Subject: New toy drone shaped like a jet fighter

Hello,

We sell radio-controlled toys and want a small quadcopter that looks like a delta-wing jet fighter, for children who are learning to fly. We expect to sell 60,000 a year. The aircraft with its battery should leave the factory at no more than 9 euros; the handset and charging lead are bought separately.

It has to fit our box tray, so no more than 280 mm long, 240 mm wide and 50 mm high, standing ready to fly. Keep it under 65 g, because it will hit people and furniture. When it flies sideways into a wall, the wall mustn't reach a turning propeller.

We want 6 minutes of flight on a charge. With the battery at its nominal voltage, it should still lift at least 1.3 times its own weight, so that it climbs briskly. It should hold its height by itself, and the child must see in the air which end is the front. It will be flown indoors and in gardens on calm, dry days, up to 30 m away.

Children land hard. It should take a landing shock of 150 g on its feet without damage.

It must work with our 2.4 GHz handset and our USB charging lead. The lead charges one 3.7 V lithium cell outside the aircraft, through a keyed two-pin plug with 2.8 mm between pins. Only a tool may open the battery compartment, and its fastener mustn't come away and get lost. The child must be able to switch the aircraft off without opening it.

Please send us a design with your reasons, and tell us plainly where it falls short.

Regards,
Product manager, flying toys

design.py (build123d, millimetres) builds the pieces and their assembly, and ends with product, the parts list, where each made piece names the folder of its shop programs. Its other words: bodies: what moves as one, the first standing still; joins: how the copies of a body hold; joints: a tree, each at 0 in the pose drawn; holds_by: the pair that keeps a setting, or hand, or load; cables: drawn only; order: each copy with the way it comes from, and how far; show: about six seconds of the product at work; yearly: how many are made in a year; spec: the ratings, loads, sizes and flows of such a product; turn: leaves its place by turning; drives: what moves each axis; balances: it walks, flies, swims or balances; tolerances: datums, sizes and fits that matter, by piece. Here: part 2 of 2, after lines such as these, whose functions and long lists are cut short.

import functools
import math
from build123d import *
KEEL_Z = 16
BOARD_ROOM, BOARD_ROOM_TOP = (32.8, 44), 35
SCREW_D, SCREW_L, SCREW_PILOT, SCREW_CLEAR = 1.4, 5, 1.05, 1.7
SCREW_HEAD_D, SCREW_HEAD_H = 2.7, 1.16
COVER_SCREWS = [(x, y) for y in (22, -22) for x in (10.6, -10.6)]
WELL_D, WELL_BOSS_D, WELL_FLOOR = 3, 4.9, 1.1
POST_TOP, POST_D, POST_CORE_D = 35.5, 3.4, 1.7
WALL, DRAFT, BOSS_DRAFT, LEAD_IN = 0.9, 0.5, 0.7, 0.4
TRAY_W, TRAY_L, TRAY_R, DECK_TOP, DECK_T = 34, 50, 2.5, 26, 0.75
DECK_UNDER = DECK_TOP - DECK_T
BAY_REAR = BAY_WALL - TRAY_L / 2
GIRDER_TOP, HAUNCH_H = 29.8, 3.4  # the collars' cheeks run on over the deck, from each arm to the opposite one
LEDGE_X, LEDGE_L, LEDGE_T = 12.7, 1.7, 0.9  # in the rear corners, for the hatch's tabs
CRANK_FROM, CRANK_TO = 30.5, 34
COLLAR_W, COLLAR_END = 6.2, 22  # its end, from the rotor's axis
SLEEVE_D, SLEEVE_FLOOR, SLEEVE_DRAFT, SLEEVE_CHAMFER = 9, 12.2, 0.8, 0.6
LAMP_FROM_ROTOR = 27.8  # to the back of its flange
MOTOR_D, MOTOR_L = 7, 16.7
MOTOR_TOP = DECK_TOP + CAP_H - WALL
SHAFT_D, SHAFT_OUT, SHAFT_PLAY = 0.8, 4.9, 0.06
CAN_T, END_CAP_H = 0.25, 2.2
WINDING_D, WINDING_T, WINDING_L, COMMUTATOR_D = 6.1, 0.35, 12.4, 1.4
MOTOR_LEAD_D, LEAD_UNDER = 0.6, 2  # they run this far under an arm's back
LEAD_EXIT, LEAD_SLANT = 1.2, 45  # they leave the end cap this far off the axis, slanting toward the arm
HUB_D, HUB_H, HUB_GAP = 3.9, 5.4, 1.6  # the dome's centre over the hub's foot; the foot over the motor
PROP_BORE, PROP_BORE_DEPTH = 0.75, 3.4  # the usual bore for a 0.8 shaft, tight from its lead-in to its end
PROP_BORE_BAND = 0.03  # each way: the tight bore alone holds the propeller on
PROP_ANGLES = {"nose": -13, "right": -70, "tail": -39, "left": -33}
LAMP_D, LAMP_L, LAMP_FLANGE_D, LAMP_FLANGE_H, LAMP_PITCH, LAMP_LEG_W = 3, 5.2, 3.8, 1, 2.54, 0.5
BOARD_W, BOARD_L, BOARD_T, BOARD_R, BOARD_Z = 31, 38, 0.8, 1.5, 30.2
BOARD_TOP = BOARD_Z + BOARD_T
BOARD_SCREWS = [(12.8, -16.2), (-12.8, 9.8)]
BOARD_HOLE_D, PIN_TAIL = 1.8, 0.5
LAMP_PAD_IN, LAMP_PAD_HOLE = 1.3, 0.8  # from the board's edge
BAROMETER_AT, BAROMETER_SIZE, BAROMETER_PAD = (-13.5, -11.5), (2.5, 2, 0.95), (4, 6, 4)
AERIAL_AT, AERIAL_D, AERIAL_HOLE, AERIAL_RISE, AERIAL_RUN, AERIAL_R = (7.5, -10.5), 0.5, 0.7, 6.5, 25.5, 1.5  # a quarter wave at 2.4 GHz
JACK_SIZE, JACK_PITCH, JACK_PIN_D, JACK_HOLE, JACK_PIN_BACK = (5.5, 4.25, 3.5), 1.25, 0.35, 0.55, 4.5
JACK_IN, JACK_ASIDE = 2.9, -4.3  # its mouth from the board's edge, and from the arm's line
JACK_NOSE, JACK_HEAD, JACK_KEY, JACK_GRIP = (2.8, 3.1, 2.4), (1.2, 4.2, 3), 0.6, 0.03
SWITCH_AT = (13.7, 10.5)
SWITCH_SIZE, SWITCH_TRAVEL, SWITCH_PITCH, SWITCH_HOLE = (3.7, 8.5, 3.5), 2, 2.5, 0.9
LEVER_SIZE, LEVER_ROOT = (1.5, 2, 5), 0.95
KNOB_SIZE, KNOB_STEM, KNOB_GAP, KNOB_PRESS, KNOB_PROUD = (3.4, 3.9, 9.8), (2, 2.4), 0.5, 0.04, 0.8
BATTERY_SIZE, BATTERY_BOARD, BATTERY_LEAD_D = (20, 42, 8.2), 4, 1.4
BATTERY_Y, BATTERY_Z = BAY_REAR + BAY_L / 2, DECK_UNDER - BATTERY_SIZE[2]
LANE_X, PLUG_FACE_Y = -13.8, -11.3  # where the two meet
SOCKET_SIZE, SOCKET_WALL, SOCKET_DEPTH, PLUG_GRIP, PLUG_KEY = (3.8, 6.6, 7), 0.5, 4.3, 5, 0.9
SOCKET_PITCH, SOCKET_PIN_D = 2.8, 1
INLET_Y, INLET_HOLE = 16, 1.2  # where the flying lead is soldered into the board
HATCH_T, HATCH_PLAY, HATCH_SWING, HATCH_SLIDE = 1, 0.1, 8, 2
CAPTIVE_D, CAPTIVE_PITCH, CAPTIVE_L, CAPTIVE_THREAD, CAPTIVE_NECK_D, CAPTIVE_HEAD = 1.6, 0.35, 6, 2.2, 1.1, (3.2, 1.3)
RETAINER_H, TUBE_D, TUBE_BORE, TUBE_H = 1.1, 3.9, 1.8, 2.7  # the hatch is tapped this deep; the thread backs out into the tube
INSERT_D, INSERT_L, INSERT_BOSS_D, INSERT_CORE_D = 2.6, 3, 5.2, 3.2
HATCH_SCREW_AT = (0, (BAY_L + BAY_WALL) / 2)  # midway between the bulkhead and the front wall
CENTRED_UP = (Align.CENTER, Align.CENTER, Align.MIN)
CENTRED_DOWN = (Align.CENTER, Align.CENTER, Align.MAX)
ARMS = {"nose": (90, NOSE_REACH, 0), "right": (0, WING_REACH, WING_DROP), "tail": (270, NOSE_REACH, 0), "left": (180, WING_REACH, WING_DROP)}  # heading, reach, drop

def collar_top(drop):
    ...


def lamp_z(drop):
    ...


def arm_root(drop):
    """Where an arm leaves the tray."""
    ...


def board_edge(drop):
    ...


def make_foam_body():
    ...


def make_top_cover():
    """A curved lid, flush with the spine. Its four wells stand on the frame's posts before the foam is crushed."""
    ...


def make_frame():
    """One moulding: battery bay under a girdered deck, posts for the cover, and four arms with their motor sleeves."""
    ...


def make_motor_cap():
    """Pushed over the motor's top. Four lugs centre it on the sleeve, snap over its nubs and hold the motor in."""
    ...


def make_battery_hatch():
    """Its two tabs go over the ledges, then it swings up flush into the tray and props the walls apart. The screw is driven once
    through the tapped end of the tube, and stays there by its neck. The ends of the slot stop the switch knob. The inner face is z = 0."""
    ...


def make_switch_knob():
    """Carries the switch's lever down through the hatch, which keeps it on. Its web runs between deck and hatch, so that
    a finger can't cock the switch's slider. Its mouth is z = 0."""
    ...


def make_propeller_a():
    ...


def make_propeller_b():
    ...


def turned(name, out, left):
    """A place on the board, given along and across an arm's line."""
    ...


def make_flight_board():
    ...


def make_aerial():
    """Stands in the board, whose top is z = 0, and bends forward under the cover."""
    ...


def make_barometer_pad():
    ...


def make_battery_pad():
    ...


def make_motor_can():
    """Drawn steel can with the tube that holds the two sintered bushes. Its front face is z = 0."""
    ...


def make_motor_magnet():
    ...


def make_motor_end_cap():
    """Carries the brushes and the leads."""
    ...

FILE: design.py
def make_motor_rotor():
    """Shaft, with the commutator and the disc that carries the winding."""
    with BuildPart() as rotor:
        with Locations((0, 0, SHAFT_OUT)):
            Cylinder(SHAFT_D / 2, SHAFT_OUT + MOTOR_L - 1, align=CENTRED_DOWN)
        chamfer(rotor.edges().group_by(Axis.Z)[-1], 0.1)
        with Locations((0, 0, -1 - WINDING_L)):
            Cylinder(WINDING_D / 2 - WINDING_T, 1, align=CENTRED_UP)
            Cylinder(COMMUTATOR_D / 2, END_CAP_H - 0.2, align=CENTRED_DOWN)
    return rotor.part


def make_motor_winding():
    with BuildPart() as winding:
        with BuildSketch(Plane.XY.offset(-1)):
            Circle(WINDING_D / 2)
            Circle(WINDING_D / 2 - WINDING_T, mode=Mode.SUBTRACT)
        extrude(amount=-WINDING_L)
    return winding.part


def lamp(name):
    """T-1 LED that shines along +x from the back of its flange. Its legs are formed to stand up in the board, and trimmed."""
    _, reach, drop = ARMS[name]
    run, rise = reach - LAMP_FROM_ROTOR - board_edge(drop) + LAMP_PAD_IN, BOARD_TOP + PIN_TAIL - lamp_z(drop)
    with BuildPart() as led:
        with Locations(Plane.YZ):
            Cylinder(LAMP_D / 2, LAMP_L, align=CENTRED_UP)
            fillet(led.edges().group_by(Axis.X)[-1], LAMP_D / 2 - 0.05)
            Cylinder(LAMP_FLANGE_D / 2, LAMP_FLANGE_H, align=CENTRED_UP)
        for y in (LAMP_PITCH / 2, -LAMP_PITCH / 2):
            with BuildLine():
                FilletPolyline((0, y, 0), (-run, y, 0), (-run, y, rise), radius=1.5 * LAMP_LEG_W)
            with BuildSketch(Plane.YZ):
                with Locations((y, 0)):
                    Rectangle(LAMP_LEG_W, LAMP_LEG_W)
            sweep()
    return led.part


def make_spine_lamp():
    return lamp("nose")


def make_wing_lamp():
    return lamp("right")


def jack_nose(grip=0.0):
    """Two cut corners key the motor's plug."""
    with BuildSketch(Plane.YZ) as outline:
        with Locations((0, JACK_SIZE[2] / 2)):
            Rectangle(JACK_NOSE[1] + grip, JACK_NOSE[2] + grip)
        chamfer(outline.vertices().group_by(Axis.Y)[-1], JACK_KEY)
    return outline.sketch


def make_motor_socket():
    """It lies on the board, whose top is z = 0, with its mouth at x = 0."""
    with BuildPart() as socket:
        Box(*JACK_SIZE, align=(Align.MAX, Align.CENTER, Align.MIN))
        extrude(jack_nose(), amount=-JACK_NOSE[0], mode=Mode.SUBTRACT)
        with Locations((-JACK_PIN_BACK, 0)):
            with GridLocations(0, JACK_PITCH, 1, 2):
                Cylinder(JACK_PIN_D / 2, BOARD_T + PIN_TAIL, align=CENTRED_DOWN)
    return socket.part


def make_motor_plug():
    with BuildPart() as plug:
        extrude(jack_nose(JACK_GRIP), amount=-JACK_NOSE[0])
        with Locations((0, 0, JACK_SIZE[2] / 2)):
            Box(*JACK_HEAD, align=(Align.MIN, Align.CENTER, Align.CENTER))
    return plug.part


def make_barometer():
    """LGA-8 with a vent in its metal lid."""
    with BuildPart() as chip:
        Box(*BAROMETER_SIZE, align=CENTRED_UP)
        fillet(chip.edges().filter_by(Axis.Z), 0.2)
        with Locations((0.7, 0.5, BAROMETER_SIZE[2])):
            Hole(0.15, 0.2)
    return chip.part


def make_power_switch():
    """It hangs under the board, whose underside is z = 0."""
    w, l, h = SWITCH_SIZE
    with BuildPart() as body:
        Box(w, l, h, align=CENTRED_DOWN)
        with Locations((0, 0, -h)):
            Box(LEVER_SIZE[0] + 0.2, LEVER_SIZE[1] + SWITCH_TRAVEL + 0.2, 1, align=CENTRED_UP, mode=Mode.SUBTRACT)
        with GridLocations(0, SWITCH_PITCH, 1, 3):
            Box(0.4, 0.6, BOARD_T + 0.8, align=CENTRED_UP)
    return body.part


def make_power_switch_lever():
    with BuildPart() as lever:
        with Locations((0, 0, LEVER_ROOT - SWITCH_SIZE[2])):
            Box(*LEVER_SIZE[:2], LEVER_SIZE[2] + LEVER_ROOT, align=CENTRED_DOWN)
    return lever.part


def plug_outline(shrink, z):
    """Two cut corners key the plug."""
    with BuildSketch(Plane.XY.offset(z)) as outline:
        Rectangle(SOCKET_SIZE[0] - 2 * shrink, SOCKET_SIZE[1] - 2 * shrink)
        chamfer(outline.vertices().group_by(Axis.X)[0], PLUG_KEY)
    return outline.sketch


def make_battery_socket():
    """On the board's flying lead. Its mouth is z = 0 and looks up."""
    with BuildPart() as socket:
        Box(*SOCKET_SIZE, align=CENTRED_DOWN)
        extrude(plug_outline(SOCKET_WALL, 0), amount=-SOCKET_DEPTH, mode=Mode.SUBTRACT)
        with Locations((0, 0, -SOCKET_WALL)):
            with GridLocations(0, SOCKET_PITCH, 1, 2):
                Cylinder(SOCKET_PIN_D / 2, SOCKET_DEPTH, align=CENTRED_DOWN)
    return socket.part


def make_battery_plug():
    """On the battery's leads, with a hollow for the fingers on each side of its grip."""
    with BuildPart() as plug:
        extrude(plug_outline(SOCKET_WALL, 0), amount=-SOCKET_DEPTH)
        Box(*SOCKET_SIZE[:2], PLUG_GRIP, align=CENTRED_UP)
        with Locations((0, 0, PLUG_GRIP / 2)):
            with GridLocations(SOCKET_SIZE[0], 0, 2, 1):
                Box(SOCKET_WALL, SOCKET_SIZE[1], PLUG_GRIP / 2, mode=Mode.SUBTRACT)
        with Locations((0, 0, -SOCKET_WALL)):
            with GridLocations(0, SOCKET_PITCH, 1, 2):
                Cylinder(SOCKET_PIN_D / 2, SOCKET_DEPTH, align=CENTRED_DOWN, mode=Mode.SUBTRACT)
    return plug.part


def make_battery():
    """Pouch cell; its protection board lies under tape at the rear end."""
    w, l, h = BATTERY_SIZE
    with BuildPart() as cell:
        with Locations((0, BATTERY_BOARD / 2)):
            Box(w, l - BATTERY_BOARD, h, align=CENTRED_UP)
        fillet(cell.edges().filter_by(Axis.Y), h / 4)
        with BuildSketch(Plane.XZ.offset(l / 2 - BATTERY_BOARD)):
            with Locations((0, h / 2)):
                RectangleRounded(w - 1, h - 1, 1)
        extrude(amount=BATTERY_BOARD)
    return cell.part


def make_screw():
    """Pan-head screw for plastics; the head bears on z = 0."""
    with BuildPart() as screw:
        with BuildSketch(Plane.XZ):
            Polygon((0, -SCREW_L), (0.15, -SCREW_L), (SCREW_D / 2, 0.8 * SCREW_D - SCREW_L), (SCREW_D / 2, 0), (SCREW_HEAD_D / 2, 0), (SCREW_HEAD_D / 2, 0.67), (0.95, SCREW_HEAD_H), (0, SCREW_HEAD_H), align=None)
        revolve(axis=Axis.Z)
        with BuildSketch(Plane.XY.offset(SCREW_HEAD_H)):  # cross recess
            Rectangle(1.5, 0.35)
            Rectangle(0.35, 1.5)
        extrude(amount=-0.6, mode=Mode.SUBTRACT)
    return screw.part


def make_captive_screw():
    """Pan head on z = 0, a plain neck, and a short thread at the tip."""
    (head_d, head_h), neck, r = CAPTIVE_HEAD, CAPTIVE_THREAD - CAPTIVE_L, CAPTIVE_D / 2
    with BuildPart() as screw:
        with BuildSketch(Plane.XZ) as section:
            shank = [(0, -CAPTIVE_L), (r - 0.2, -CAPTIVE_L), (r, 0.2 - CAPTIVE_L), (r, neck), (CAPTIVE_NECK_D / 2, neck), (CAPTIVE_NECK_D / 2, 0)]
            Polygon(*shank, (head_d / 2, 0), (head_d / 2, head_h), (0, head_h), align=None)
            fillet(section.vertices().group_by(Axis.X)[-1].sort_by(Axis.Y)[-1], head_h / 2)
        revolve(axis=Axis.Z)
        with BuildSketch(Plane.XY.offset(head_h)):  # cross recess
            Rectangle(1.7, 0.4)
            Rectangle(0.4, 1.7)
        extrude(amount=-0.8, mode=Mode.SUBTRACT)
    return screw.part


def make_insert():
    """Brass, heat-set; its face is z = 0."""
    with BuildPart() as insert:
        Cylinder(INSERT_D / 2, INSERT_L, align=CENTRED_DOWN)
        Hole(CAPTIVE_D / 2)
    return insert.part


# ---------------------------------------------------------------- assembly


def motor_place(name):
    heading, reach, drop = ARMS[name]
    return Rot(0, 0, heading) * Pos(reach, 0, MOTOR_TOP - drop)


def prop_place(name):
    return Pos(motor_place(name).position + (0, 0, HUB_GAP)) * Rot(0, 0, PROP_ANGLES[name])


def lamp_place(name):
    heading, reach, drop = ARMS[name]
    return Rot(0, 0, heading) * Pos(reach - LAMP_FROM_ROTOR, 0, lamp_z(drop))


def jack_place(name):
    heading, _, drop = ARMS[name]
    return Rot(0, 0, heading) * Pos(board_edge(drop) - JACK_IN, JACK_ASIDE, BOARD_TOP)


LEVER_AT = (SWITCH_AT[0], SWITCH_AT[1] + SWITCH_TRAVEL / 2)  # off
PLUG_Z = KEEL_Z + SOCKET_SIZE[1] / 2

if __name__ == "__main__":
    can, magnet, end_cap, rotor, winding = make_motor_can(), make_motor_magnet(), make_motor_end_cap(), make_motor_rotor(), make_motor_winding()
    cap, prop_a, prop_b, screw = make_motor_cap(), make_propeller_a(), make_propeller_b(), make_screw()
    spine_lamp, wing_lamp, motor_socket, motor_plug = make_spine_lamp(), make_wing_lamp(), make_motor_socket(), make_motor_plug()
    assembly = Compound(children=[
        Location((0, 0, 0)) * make_frame(),  # Frame-1
        Location((0, 0, 0)) * make_foam_body(),  # Foam body-1
        Location((0, 0, 0)) * make_top_cover(),  # Top cover-1
        Location((0, 0, KEEL_Z)) * make_battery_hatch(),  # Battery hatch-1
        *[motor_place(name) * can for name in ARMS],  # Motor can
        *[motor_place(name) * magnet for name in ARMS],  # Motor magnet
        *[motor_place(name) * end_cap for name in ARMS],  # Motor end cap
        *[motor_place(name) * rotor for name in ARMS],  # Motor rotor
        *[motor_place(name) * winding for name in ARMS],  # Motor winding
        *[motor_place(name) * Pos(0, 0, DECK_TOP - MOTOR_TOP) * cap for name in ARMS],  # Motor cap
        *[prop_place(name) * prop_a for name in ("nose", "tail")],  # Propeller A
        *[prop_place(name) * prop_b for name in ("right", "left")],  # Propeller B
        lamp_place("nose") * spine_lamp,  # Green LED-1
        *[lamp_place(name) * wing_lamp for name in ("right", "left")],  # Blue LED
        lamp_place("tail") * spine_lamp,  # Red LED-1
        Location((0, 0, BOARD_Z)) * make_flight_board(),  # Flight board-1
        *[jack_place(name) * motor_socket for name in ARMS],  # Motor socket
        *[jack_place(name) * motor_plug for name in ARMS],  # Motor plug
        Location((*AERIAL_AT, BOARD_TOP)) * make_aerial(),  # Aerial-1
        Location((*BAROMETER_AT, BOARD_TOP)) * make_barometer(),  # Barometer-1
        Location((*BAROMETER_AT, BOARD_ROOM_TOP), (180, 0, 0)) * make_barometer_pad(),  # Barometer pad-1
        Location((*SWITCH_AT, BOARD_Z)) * make_power_switch(),  # Power switch-1
        Location((*LEVER_AT, BOARD_Z)) * make_power_switch_lever(),  # Power switch lever-1
        Location((*LEVER_AT, BOARD_Z - SWITCH_SIZE[2] - KNOB_GAP)) * make_switch_knob(),  # Switch knob-1
        Location((LANE_X, PLUG_FACE_Y, PLUG_Z), (90, 0, 0)) * make_battery_socket(),  # Battery socket-1
        Location((LANE_X, PLUG_FACE_Y, PLUG_Z), (90, 0, 0)) * make_battery_plug(),  # Battery plug-1
        Location((0, BATTERY_Y, BATTERY_Z)) * make_battery(),  # Battery-1
        Location((0, BATTERY_Y, KEEL_Z)) * make_battery_pad(),  # Battery pad-1
        *[Location((x, y, POST_TOP + WELL_FLOOR)) * screw for x, y in COVER_SCREWS],  # Cover screw
        *[Location((x, y, BOARD_TOP)) * screw for x, y in BOARD_SCREWS],  # Board screw
        Location((*HATCH_SCREW_AT, KEEL_Z - HATCH_T), (180, 0, 0)) * make_captive_screw(),  # Hatch screw-1
        Location((*HATCH_SCREW_AT, KEEL_Z + TUBE_H), (180, 0, 0)) * make_insert(),  # Hatch insert-1
    ])


# ---------------------------------------------------------------- leads


def lead(d, finish, heading, way):
    """A lead through (point, direction) pairs that are given for an arm along +x."""
    placed = lambda v: [round(c, 3) for c in Vector(v).rotate(Axis.Z, heading)]
    return {"d": d, "finish": finish, "through": [["airframe", placed(point), placed(Vector(direction).normalized())] for point, direction in way]}


UP, INWARD, FORWARD = (0, 0, 1), (-1, 0, 0), (0, 1, 0)


def motor_lead(name, side, finish):
    """From the end cap, up inside the rib, along the arm, up through the collar beside the lamp's legs, and over the board's edge into the plug."""
    heading, reach, drop = ARMS[name]
    y, bend, slant = side * MOTOR_LEAD_D / 2, 3.2 * MOTOR_LEAD_D, math.radians(LEAD_SLANT)
    foot, rib = MOTOR_TOP - MOTOR_L - drop, reach - SLEEVE_D / 2 - 1.3
    low, run, root_run = foot - bend * (1 - math.cos(slant)), DECK_TOP - drop - LEAD_UNDER, collar_top(drop) - LEAD_UNDER
    way = [((reach - LEAD_EXIT, y, foot), (-math.cos(slant), 0, -math.sin(slant))), ((reach - LEAD_EXIT - bend * math.sin(slant), y, low), INWARD)]
    way += [((rib + bend, y, low), INWARD), ((rib, y, low + bend), UP), ((rib, y, run - bend), UP), ((rib - bend, y, run), INWARD)]
    beside = -(LAMP_PITCH + LAMP_LEG_W + MOTOR_LEAD_D) / 2 - 0.03
    if drop:
        rise = arm_root(drop) + 0.7 - side * 0.33
        way += [((CRANK_TO + 1.2, y, run), INWARD), ((CRANK_FROM - 1.6, y, root_run), INWARD), ((rise + bend, y, root_run), INWARD)]
        way += [((rise, y, root_run + bend), UP), ((rise, beside, lamp_z(drop)), UP)]
    else:
        rise, under_lamp = board_edge(drop) + 1 - side * 0.33, DECK_TOP + MOTOR_LEAD_D / 2 + 0.1
        way += [((reach - COLLAR_END - WALL, y, run), INWARD), ((arm_root(drop), y, under_lamp), INWARD)]
        way += [((rise + bend, beside + 0.6 + y, under_lamp), (-1, -0.5, 0)), ((rise, beside, under_lamp + bend), UP)]
    plug = (board_edge(drop) - JACK_IN + JACK_HEAD[0], JACK_ASIDE + side * JACK_PITCH / 2, BOARD_TOP + JACK_SIZE[2] / 2)
    return lead(MOTOR_LEAD_D, finish, heading, [*way, ((rise, beside, GIRDER_TOP - 0.5), UP), (plug, INWARD)])


def battery_lead(side, finish):
    """From the protection board round into the plug."""
    z, end, bend = PLUG_Z + side * SOCKET_PITCH / 2, PLUG_FACE_Y - PLUG_GRIP, 3.1 * BATTERY_LEAD_D
    return lead(BATTERY_LEAD_D, finish, 0, [((0.5 - BATTERY_SIZE[0] / 2, end - bend, z + 0.7), INWARD), ((LANE_X, end, z), FORWARD)])


def flying_lead(side, finish):
    """From the socket along the bay, and up through the deck into the board: 30 mm, so that plug and socket hang clear of the bay to be parted."""
    z, y, bend = PLUG_Z + side * SOCKET_PITCH / 2, INLET_Y - side * SOCKET_PITCH / 2, 3.1 * BATTERY_LEAD_D + (1 - side) * SOCKET_PITCH / 2
    way = [((LANE_X, PLUG_FACE_Y + SOCKET_SIZE[2], z), FORWARD), ((LANE_X, y - bend, z), FORWARD), ((LANE_X, y, z + bend), UP), ((LANE_X, y, BOARD_Z), UP)]
    return lead(BATTERY_LEAD_D, finish, 0, way)


# ---------------------------------------------------------------- product

# The winding and the blades' pitch are chosen for a lift of 1.5 times the weight on a cell of 3.7 V that sags by 0.5 V
MOTOR = "coreless motor 7 x 16.7, shaft 0.8, 3.7 V, 19000 rpm a volt, 0.52 ohm, 2 A loaded"
SWITCH = "miniature slide switch SS12D00-G5, 0.5 A, pins trimmed"
SCREW = f"TAPPING {SCREW_D}x{SCREW_L}"
CAPTIVE_THREADS = [{"male": True, "d": CAPTIVE_D, "pitch": CAPTIVE_PITCH, "from": [0, 0, CAPTIVE_THREAD - CAPTIVE_L], "to": [0, 0, -CAPTIVE_L]}]
NUMBER = {name: k + 1 for k, name in enumerate(ARMS)}
PROPS = {"nose": "Propeller A-1", "right": "Propeller B-1", "tail": "Propeller A-2", "left": "Propeller B-2"}
LAMPS = {"nose": "Green LED-1", "right": "Blue LED-1", "tail": "Red LED-1", "left": "Blue LED-2"}
TURNS = {"nose": -1, "right": 1, "tail": -1, "left": 1}  # 1: anticlockwise seen from above
LEAD_COLOURS = {-1: ("red", "blue"), 1: ("white", "black")}  # plus, then minus
KNOCK = 5.5  # N: a motor with its sleeve and propeller, 3.7 g, in a landing of 150 g
each = lambda piece, count=4: [f"{piece}-{k + 1}" for k in range(count)]
spin = lambda angle: {f"{name} rotor": TURNS[name] * angle for name in ARMS}

product = {
    "name": "Jet-shaped foam toy quadcopter drone",
    "yearly": 60000,
    "pieces": {
        "Foam body": {"folder": "foam_body", "material": "foam", "finish": "#232326 plastic"},  # expanded polypropylene; the nose is primed and sprayed orange after moulding
        "Frame": {"folder": "frame", "material": "PP", "finish": "black plastic"},
        "Top cover": {"folder": "top_cover", "material": "PP", "finish": "#2c2c30 plastic"},
        "Battery hatch": {"folder": "battery_hatch", "material": "ABS", "finish": "black plastic"},
        "Motor cap": {"folder": "motor_cap", "material": "PP", "finish": "black plastic"},
        "Propeller A": {"folder": "propeller_a", "material": "PP", "finish": "#333337 plastic"},
        "Propeller B": {"folder": "propeller_b", "material": "PP", "finish": "#333337 plastic"},
        "Switch knob": {"folder": "switch_knob", "material": "ABS", "finish": "black plastic"},
        "Flight board": {"folder": "flight_board", "material": "FR4", "finish": "green"},
        "Aerial": {"folder": "aerial", "material": "copper", "finish": "copper"},  # the wire is enamelled
        "Barometer pad": {"folder": "barometer_pad", "material": "foam", "finish": "dark grey foam"},  # soft open-cell polyurethane
        "Battery pad": {"folder": "battery_pad", "material": "foam", "finish": "dark grey foam"},  # soft open-cell polyurethane
        "Motor can": {"bought": MOTOR, "material": "steel, nickel plated", "finish": "nickel", "grams": 1.1},
        "Motor magnet": {"bought": MOTOR, "material": "neodymium magnet", "finish": "dark grey", "grams": 1.1},
        "Motor end cap": {"bought": MOTOR, "material": "PA6", "finish": "#d8c9a0 plastic", "grams": 0.1},
        "Motor rotor": {"bought": MOTOR, "material": "stainless steel", "finish": "steel", "grams": 0.12},
        "Motor winding": {"bought": MOTOR, "material": "copper", "finish": "copper", "grams": 0.4},
        "Green LED": {"bought": "LED 3 mm green, 2.2 V 10 mA", "material": "epoxy", "finish": "green", "grams": 0.08},
        "Blue LED": {"bought": "LED 3 mm blue, 3 V 10 mA", "material": "epoxy", "finish": "blue", "grams": 0.08},
        "Red LED": {"bought": "LED 3 mm red, 2 V 10 mA", "material": "epoxy", "finish": "red", "grams": 0.08},
        "Barometer": {"bought": "pressure sensor BMP280", "material": "steel lid on laminate", "finish": "steel", "grams": 0.01},
        "Power switch": {"bought": SWITCH, "material": "zinc steel", "finish": "zinc steel", "grams": 0.24},
        "Power switch lever": {"bought": SWITCH, "material": "acetal (POM)", "finish": "black plastic", "grams": 0.04},
        "Battery": {"bought": "lithium polymer battery 802040, 3.7 V, 0.5 Ah, 25C, with protection board and thermistor, 43 x 20.5 at most", "material": "cell in aluminium foil", "finish": "aluminium", "grams": 12.5},
        "Battery plug": {"bought": "keyed two-pin battery plug, 1 mm contacts, 9 A, 15 A in bursts", "material": "PA6", "finish": "white plastic", "grams": 0.25},
        "Battery socket": {"bought": "keyed two-pin socket on a flying lead, 1 mm pins, 9 A, 15 A in bursts", "material": "PA6", "finish": "white plastic", "grams": 0.2},
        "Motor plug": {"bought": "keyed two-pin motor plug, 1.25 mm pitch, 2.5 A", "material": "PA6", "finish": "white plastic", "grams": 0.03},
        "Motor socket": {"bought": "keyed two-pin side-entry board socket, 1.25 mm pitch, 2.5 A", "material": "PA6", "finish": "white plastic", "grams": 0.06},
        "Cover screw": {"bought": SCREW, "finish": "blackened steel"},
        "Board screw": {"bought": SCREW, "finish": "blackened steel"},

        "Hatch screw": {"bought": f"captive pan-head screw M{CAPTIVE_D} x {CAPTIVE_L}, cross recess", "material": "steel", "finish": "blackened steel", "grams": 0.11, "threads": CAPTIVE_THREADS},
        "Hatch insert": {"bought": f"INSERT M{CAPTIVE_D}x{INSERT_L}", "finish": "brass"},
    },
    "bodies": {
        "airframe": ["Frame-1"],
        **{f"{name} rotor": [f"Motor rotor-{n}", f"Motor winding-{n}", PROPS[name]] for name, n in NUMBER.items()},
        "switch slider": ["Power switch lever-1", "Switch knob-1"],
    },
    "joins": [
        *[[f"Motor can-{n}", "Frame-1", "press"] for n in NUMBER.values()],
        *[[f"Motor cap-{n}", f"Motor can-{n}", "press"] for n in NUMBER.values()],
        *[[PROPS[name], f"Motor rotor-{n}", "press"] for name, n in NUMBER.items()],
        *[[f"Motor cap-{n}", "Frame-1", "snap"] for n in NUMBER.values()],
        *[[part, "Flight board-1", "solder"] for part in ("Barometer-1", "Power switch-1", "Aerial-1", *LAMPS.values(), *each("Motor socket"))],
        *[[f"Motor plug-{n}", f"Motor socket-{n}", "press"] for n in NUMBER.values()],
        ["Hatch insert-1", "Frame-1", "press"],  # heat-set
        ["Barometer pad-1", "Foam body-1", "glue"],  # its bare, open-cell face lies on the sensor's vent
        ["Battery pad-1", "Battery hatch-1", "glue"],
        ["Switch knob-1", "Power switch lever-1", "press"],
        ["Battery plug-1", "Battery socket-1", "press"],  # held by its spring contacts, and pulled for charging
    ],
    "tolerances": {name: {"features": [{"at": [0, 0, PROP_BORE_DEPTH / 2], "size": [-PROP_BORE_BAND, PROP_BORE_BAND]}]} for name in ("Propeller A", "Propeller B")},
    "joints": [
        *[{"name": f"{name} rotor", "type": "hinge", "on": "airframe", "moves": f"{name} rotor", "at": list(motor_place(name).position), "axis": [0, 0, 1]} for name in ARMS],
        {"name": "power", "type": "slide", "on": "airframe", "moves": "switch slider", "at": [*LEVER_AT, DECK_UNDER], "axis": [0, -1, 0], "range": [0, SWITCH_TRAVEL], "holds_by": ["Power switch-1", "Power switch lever-1"]},
    ],
    # 0.5 mN m an ampere. With its propeller: 1.35 A and 31,000 rpm in a hover; 2 A, 38,000 rpm and 0.21 N of lift at full throttle,
    # on a cell of 3.7 V and 0.06 ohm; 5 A at the start
    "drives": [{"joint": f"{name} rotor", "by": [f"Motor can-{n}", f"Motor rotor-{n}"], "rated": 0.001, "peak": 0.0025, "speed": 228000, "brake": False} for name, n in NUMBER.items()],
    "balances": True,  # in flight; on the ground it stands on three feet
    # Rails
    #   VBAT 3.7 V (3.0 to 4.2), 8.1 A at full throttle, 12 A at most: battery (12.5 A, with its own protection), red and black lead, plug,
    #        socket, flying lead, holes J1, inner plane. The battery is unplugged and charged outside
    #   VSW  3.7 V, 35 mA: VBAT through the power switch SW1, to the regulator
    #   3V0  3.0 V, 35 mA: regulator U5, to controller U1, radio U2, gyroscope and accelerometer U3, barometer U4
    # Loads and inputs
    #   nose, right, tail and left motor, 2 A each: Q1 to Q4 (5 A, 20 A in pulses) with a flyback diode each, sockets J2 to J5, plug and two leads in the arm
    #   motor currents: a shunt of 10 milliohms under each switch, to four analogue inputs. The controller ramps the throttle to keep
    #   the four under 12 A together, and cuts them all when one stays over 3 A for 0.1 s, in which a blocked winding warms by 10 K
    #   four lamps on VBAT, 10 mA each: Q5 and a resistor each; their legs stand in holes D5 to D8
    #   sensors: on the board's I2C bus; cell voltage: divider on VSW; aerial: hole W1
    #   stop: the switch unpowers the controller, and the gates' pull-downs keep the motors off; the handset's stop key and
    #   the cut on a lost signal are firmware, which is left out
    "cables": [
        *[motor_lead(name, side, f"{colour} plastic") for name in ARMS for side, colour in zip((-1, 1), LEAD_COLOURS[TURNS[name]])],
        *[make(side, f"{colour} plastic") for make in (battery_lead, flying_lead) for side, colour in ((1, "red"), (-1, "black"))],
    ],
    "order": [
        {"put": ["Frame-1"]},
        {"put": ["Hatch insert-1"], "from": [0, 0, -1], "travel": 10},
        # a motor's plug goes ahead of it through the sleeve's floor; its leads are pressed into the arm, and come up through the collar
        *[{"put": [f"Motor {part}-{n}" for part in ("can", "magnet", "end cap", "rotor", "winding")], "from": [0, 0, 1], "travel": 20} for n in NUMBER.values()],
        {"put": each("Motor cap"), "from": [0, 0, 1], "travel": 14},
        {"group": "board", "steps": [
            {"put": ["Flight board-1"]},
            {"put": ["Barometer-1"], "from": [0, 0, 1], "travel": 6},
            {"put": each("Motor socket"), "from": [0, 0, 1], "travel": 6},
            {"put": ["Power switch-1", "Power switch lever-1"], "from": [0, 0, -1], "travel": 6},
            {"put": list(LAMPS.values()), "from": [0, 0, -1], "travel": 8},
            {"put": ["Aerial-1"], "from": [0, 0, 1], "travel": 6},  # the flying lead is soldered in here too
        ]},
        {"put": ["@board"], "from": [0, 0, 1], "travel": 20},
        {"put": each("Board screw", 2), "from": [0, 0, 1], "travel": 10},
        *[{"put": [f"Motor plug-{n}"], "from": [*turned(name, 1, 0), 0], "travel": 5} for name, n in NUMBER.items()],
        {"put": ["Switch knob-1"], "from": [0, 0, -1], "travel": 14},
        {"group": "body", "steps": [{"put": ["Foam body-1"]}, {"put": ["Barometer pad-1"], "from": [0, 0, -1], "travel": 24}]},
        {"put": ["@body"], "from": [0, 0, 1], "travel": 40},
        {"put": ["Top cover-1"], "from": [0, 0, 1], "travel": 15},
        {"put": each("Cover screw"), "from": [0, 0, 1], "travel": 15},
        {"put": list(PROPS.values()), "from": [0, 0, 1], "travel": 22},  # with a finger or anvil under each sleeve
        {"group": "plug", "steps": [{"put": ["Battery socket-1"]}, {"put": ["Battery plug-1"], "from": [0, -1, 0], "travel": 8}]},  # mated outside the bay, on their leads
        {"put": ["@plug"], "from": [0, 0, -1], "travel": 14},
        {"put": ["Battery-1"], "from": [0, 0, -1], "travel": 22},
        {"group": "hatch", "steps": [{"put": ["Battery hatch-1"]}, {"put": ["Battery pad-1"], "from": [0, 0, 1], "travel": 6}]},
        {"put": ["@hatch"], "turn": {"at": [0, BAY_REAR + LEDGE_L, KEEL_Z], "axis": [1, 0, 0], "angle": -HATCH_SWING}, "path": [[0, HATCH_SLIDE, 0], [0, 0, -18]]},
        {"put": ["Hatch screw-1"], "from": [0, 0, -1], "travel": 12},
    ],
    "show": [
        {"move": {"power": SWITCH_TRAVEL}, "seconds": 0.5},
        {"light": True, "seconds": 0.5},
        {"move": spin(720), "seconds": 1.5},
        {"move": spin(4320), "seconds": 3.5, "steady": True},
    ],
    "spec": {"size": [220, 250, None], "grams": 56, "volts": 3.7, "watts": 14, "run_hours": 0.1, "use": "toy",
             "loads": [{"on": "Frame-1", "newtons": KNOCK, "way": [0, 0, -1], "at": list(motor_place(name).position + (0, 0, -MOTOR_L))} for name in ("nose", "right")]},
}
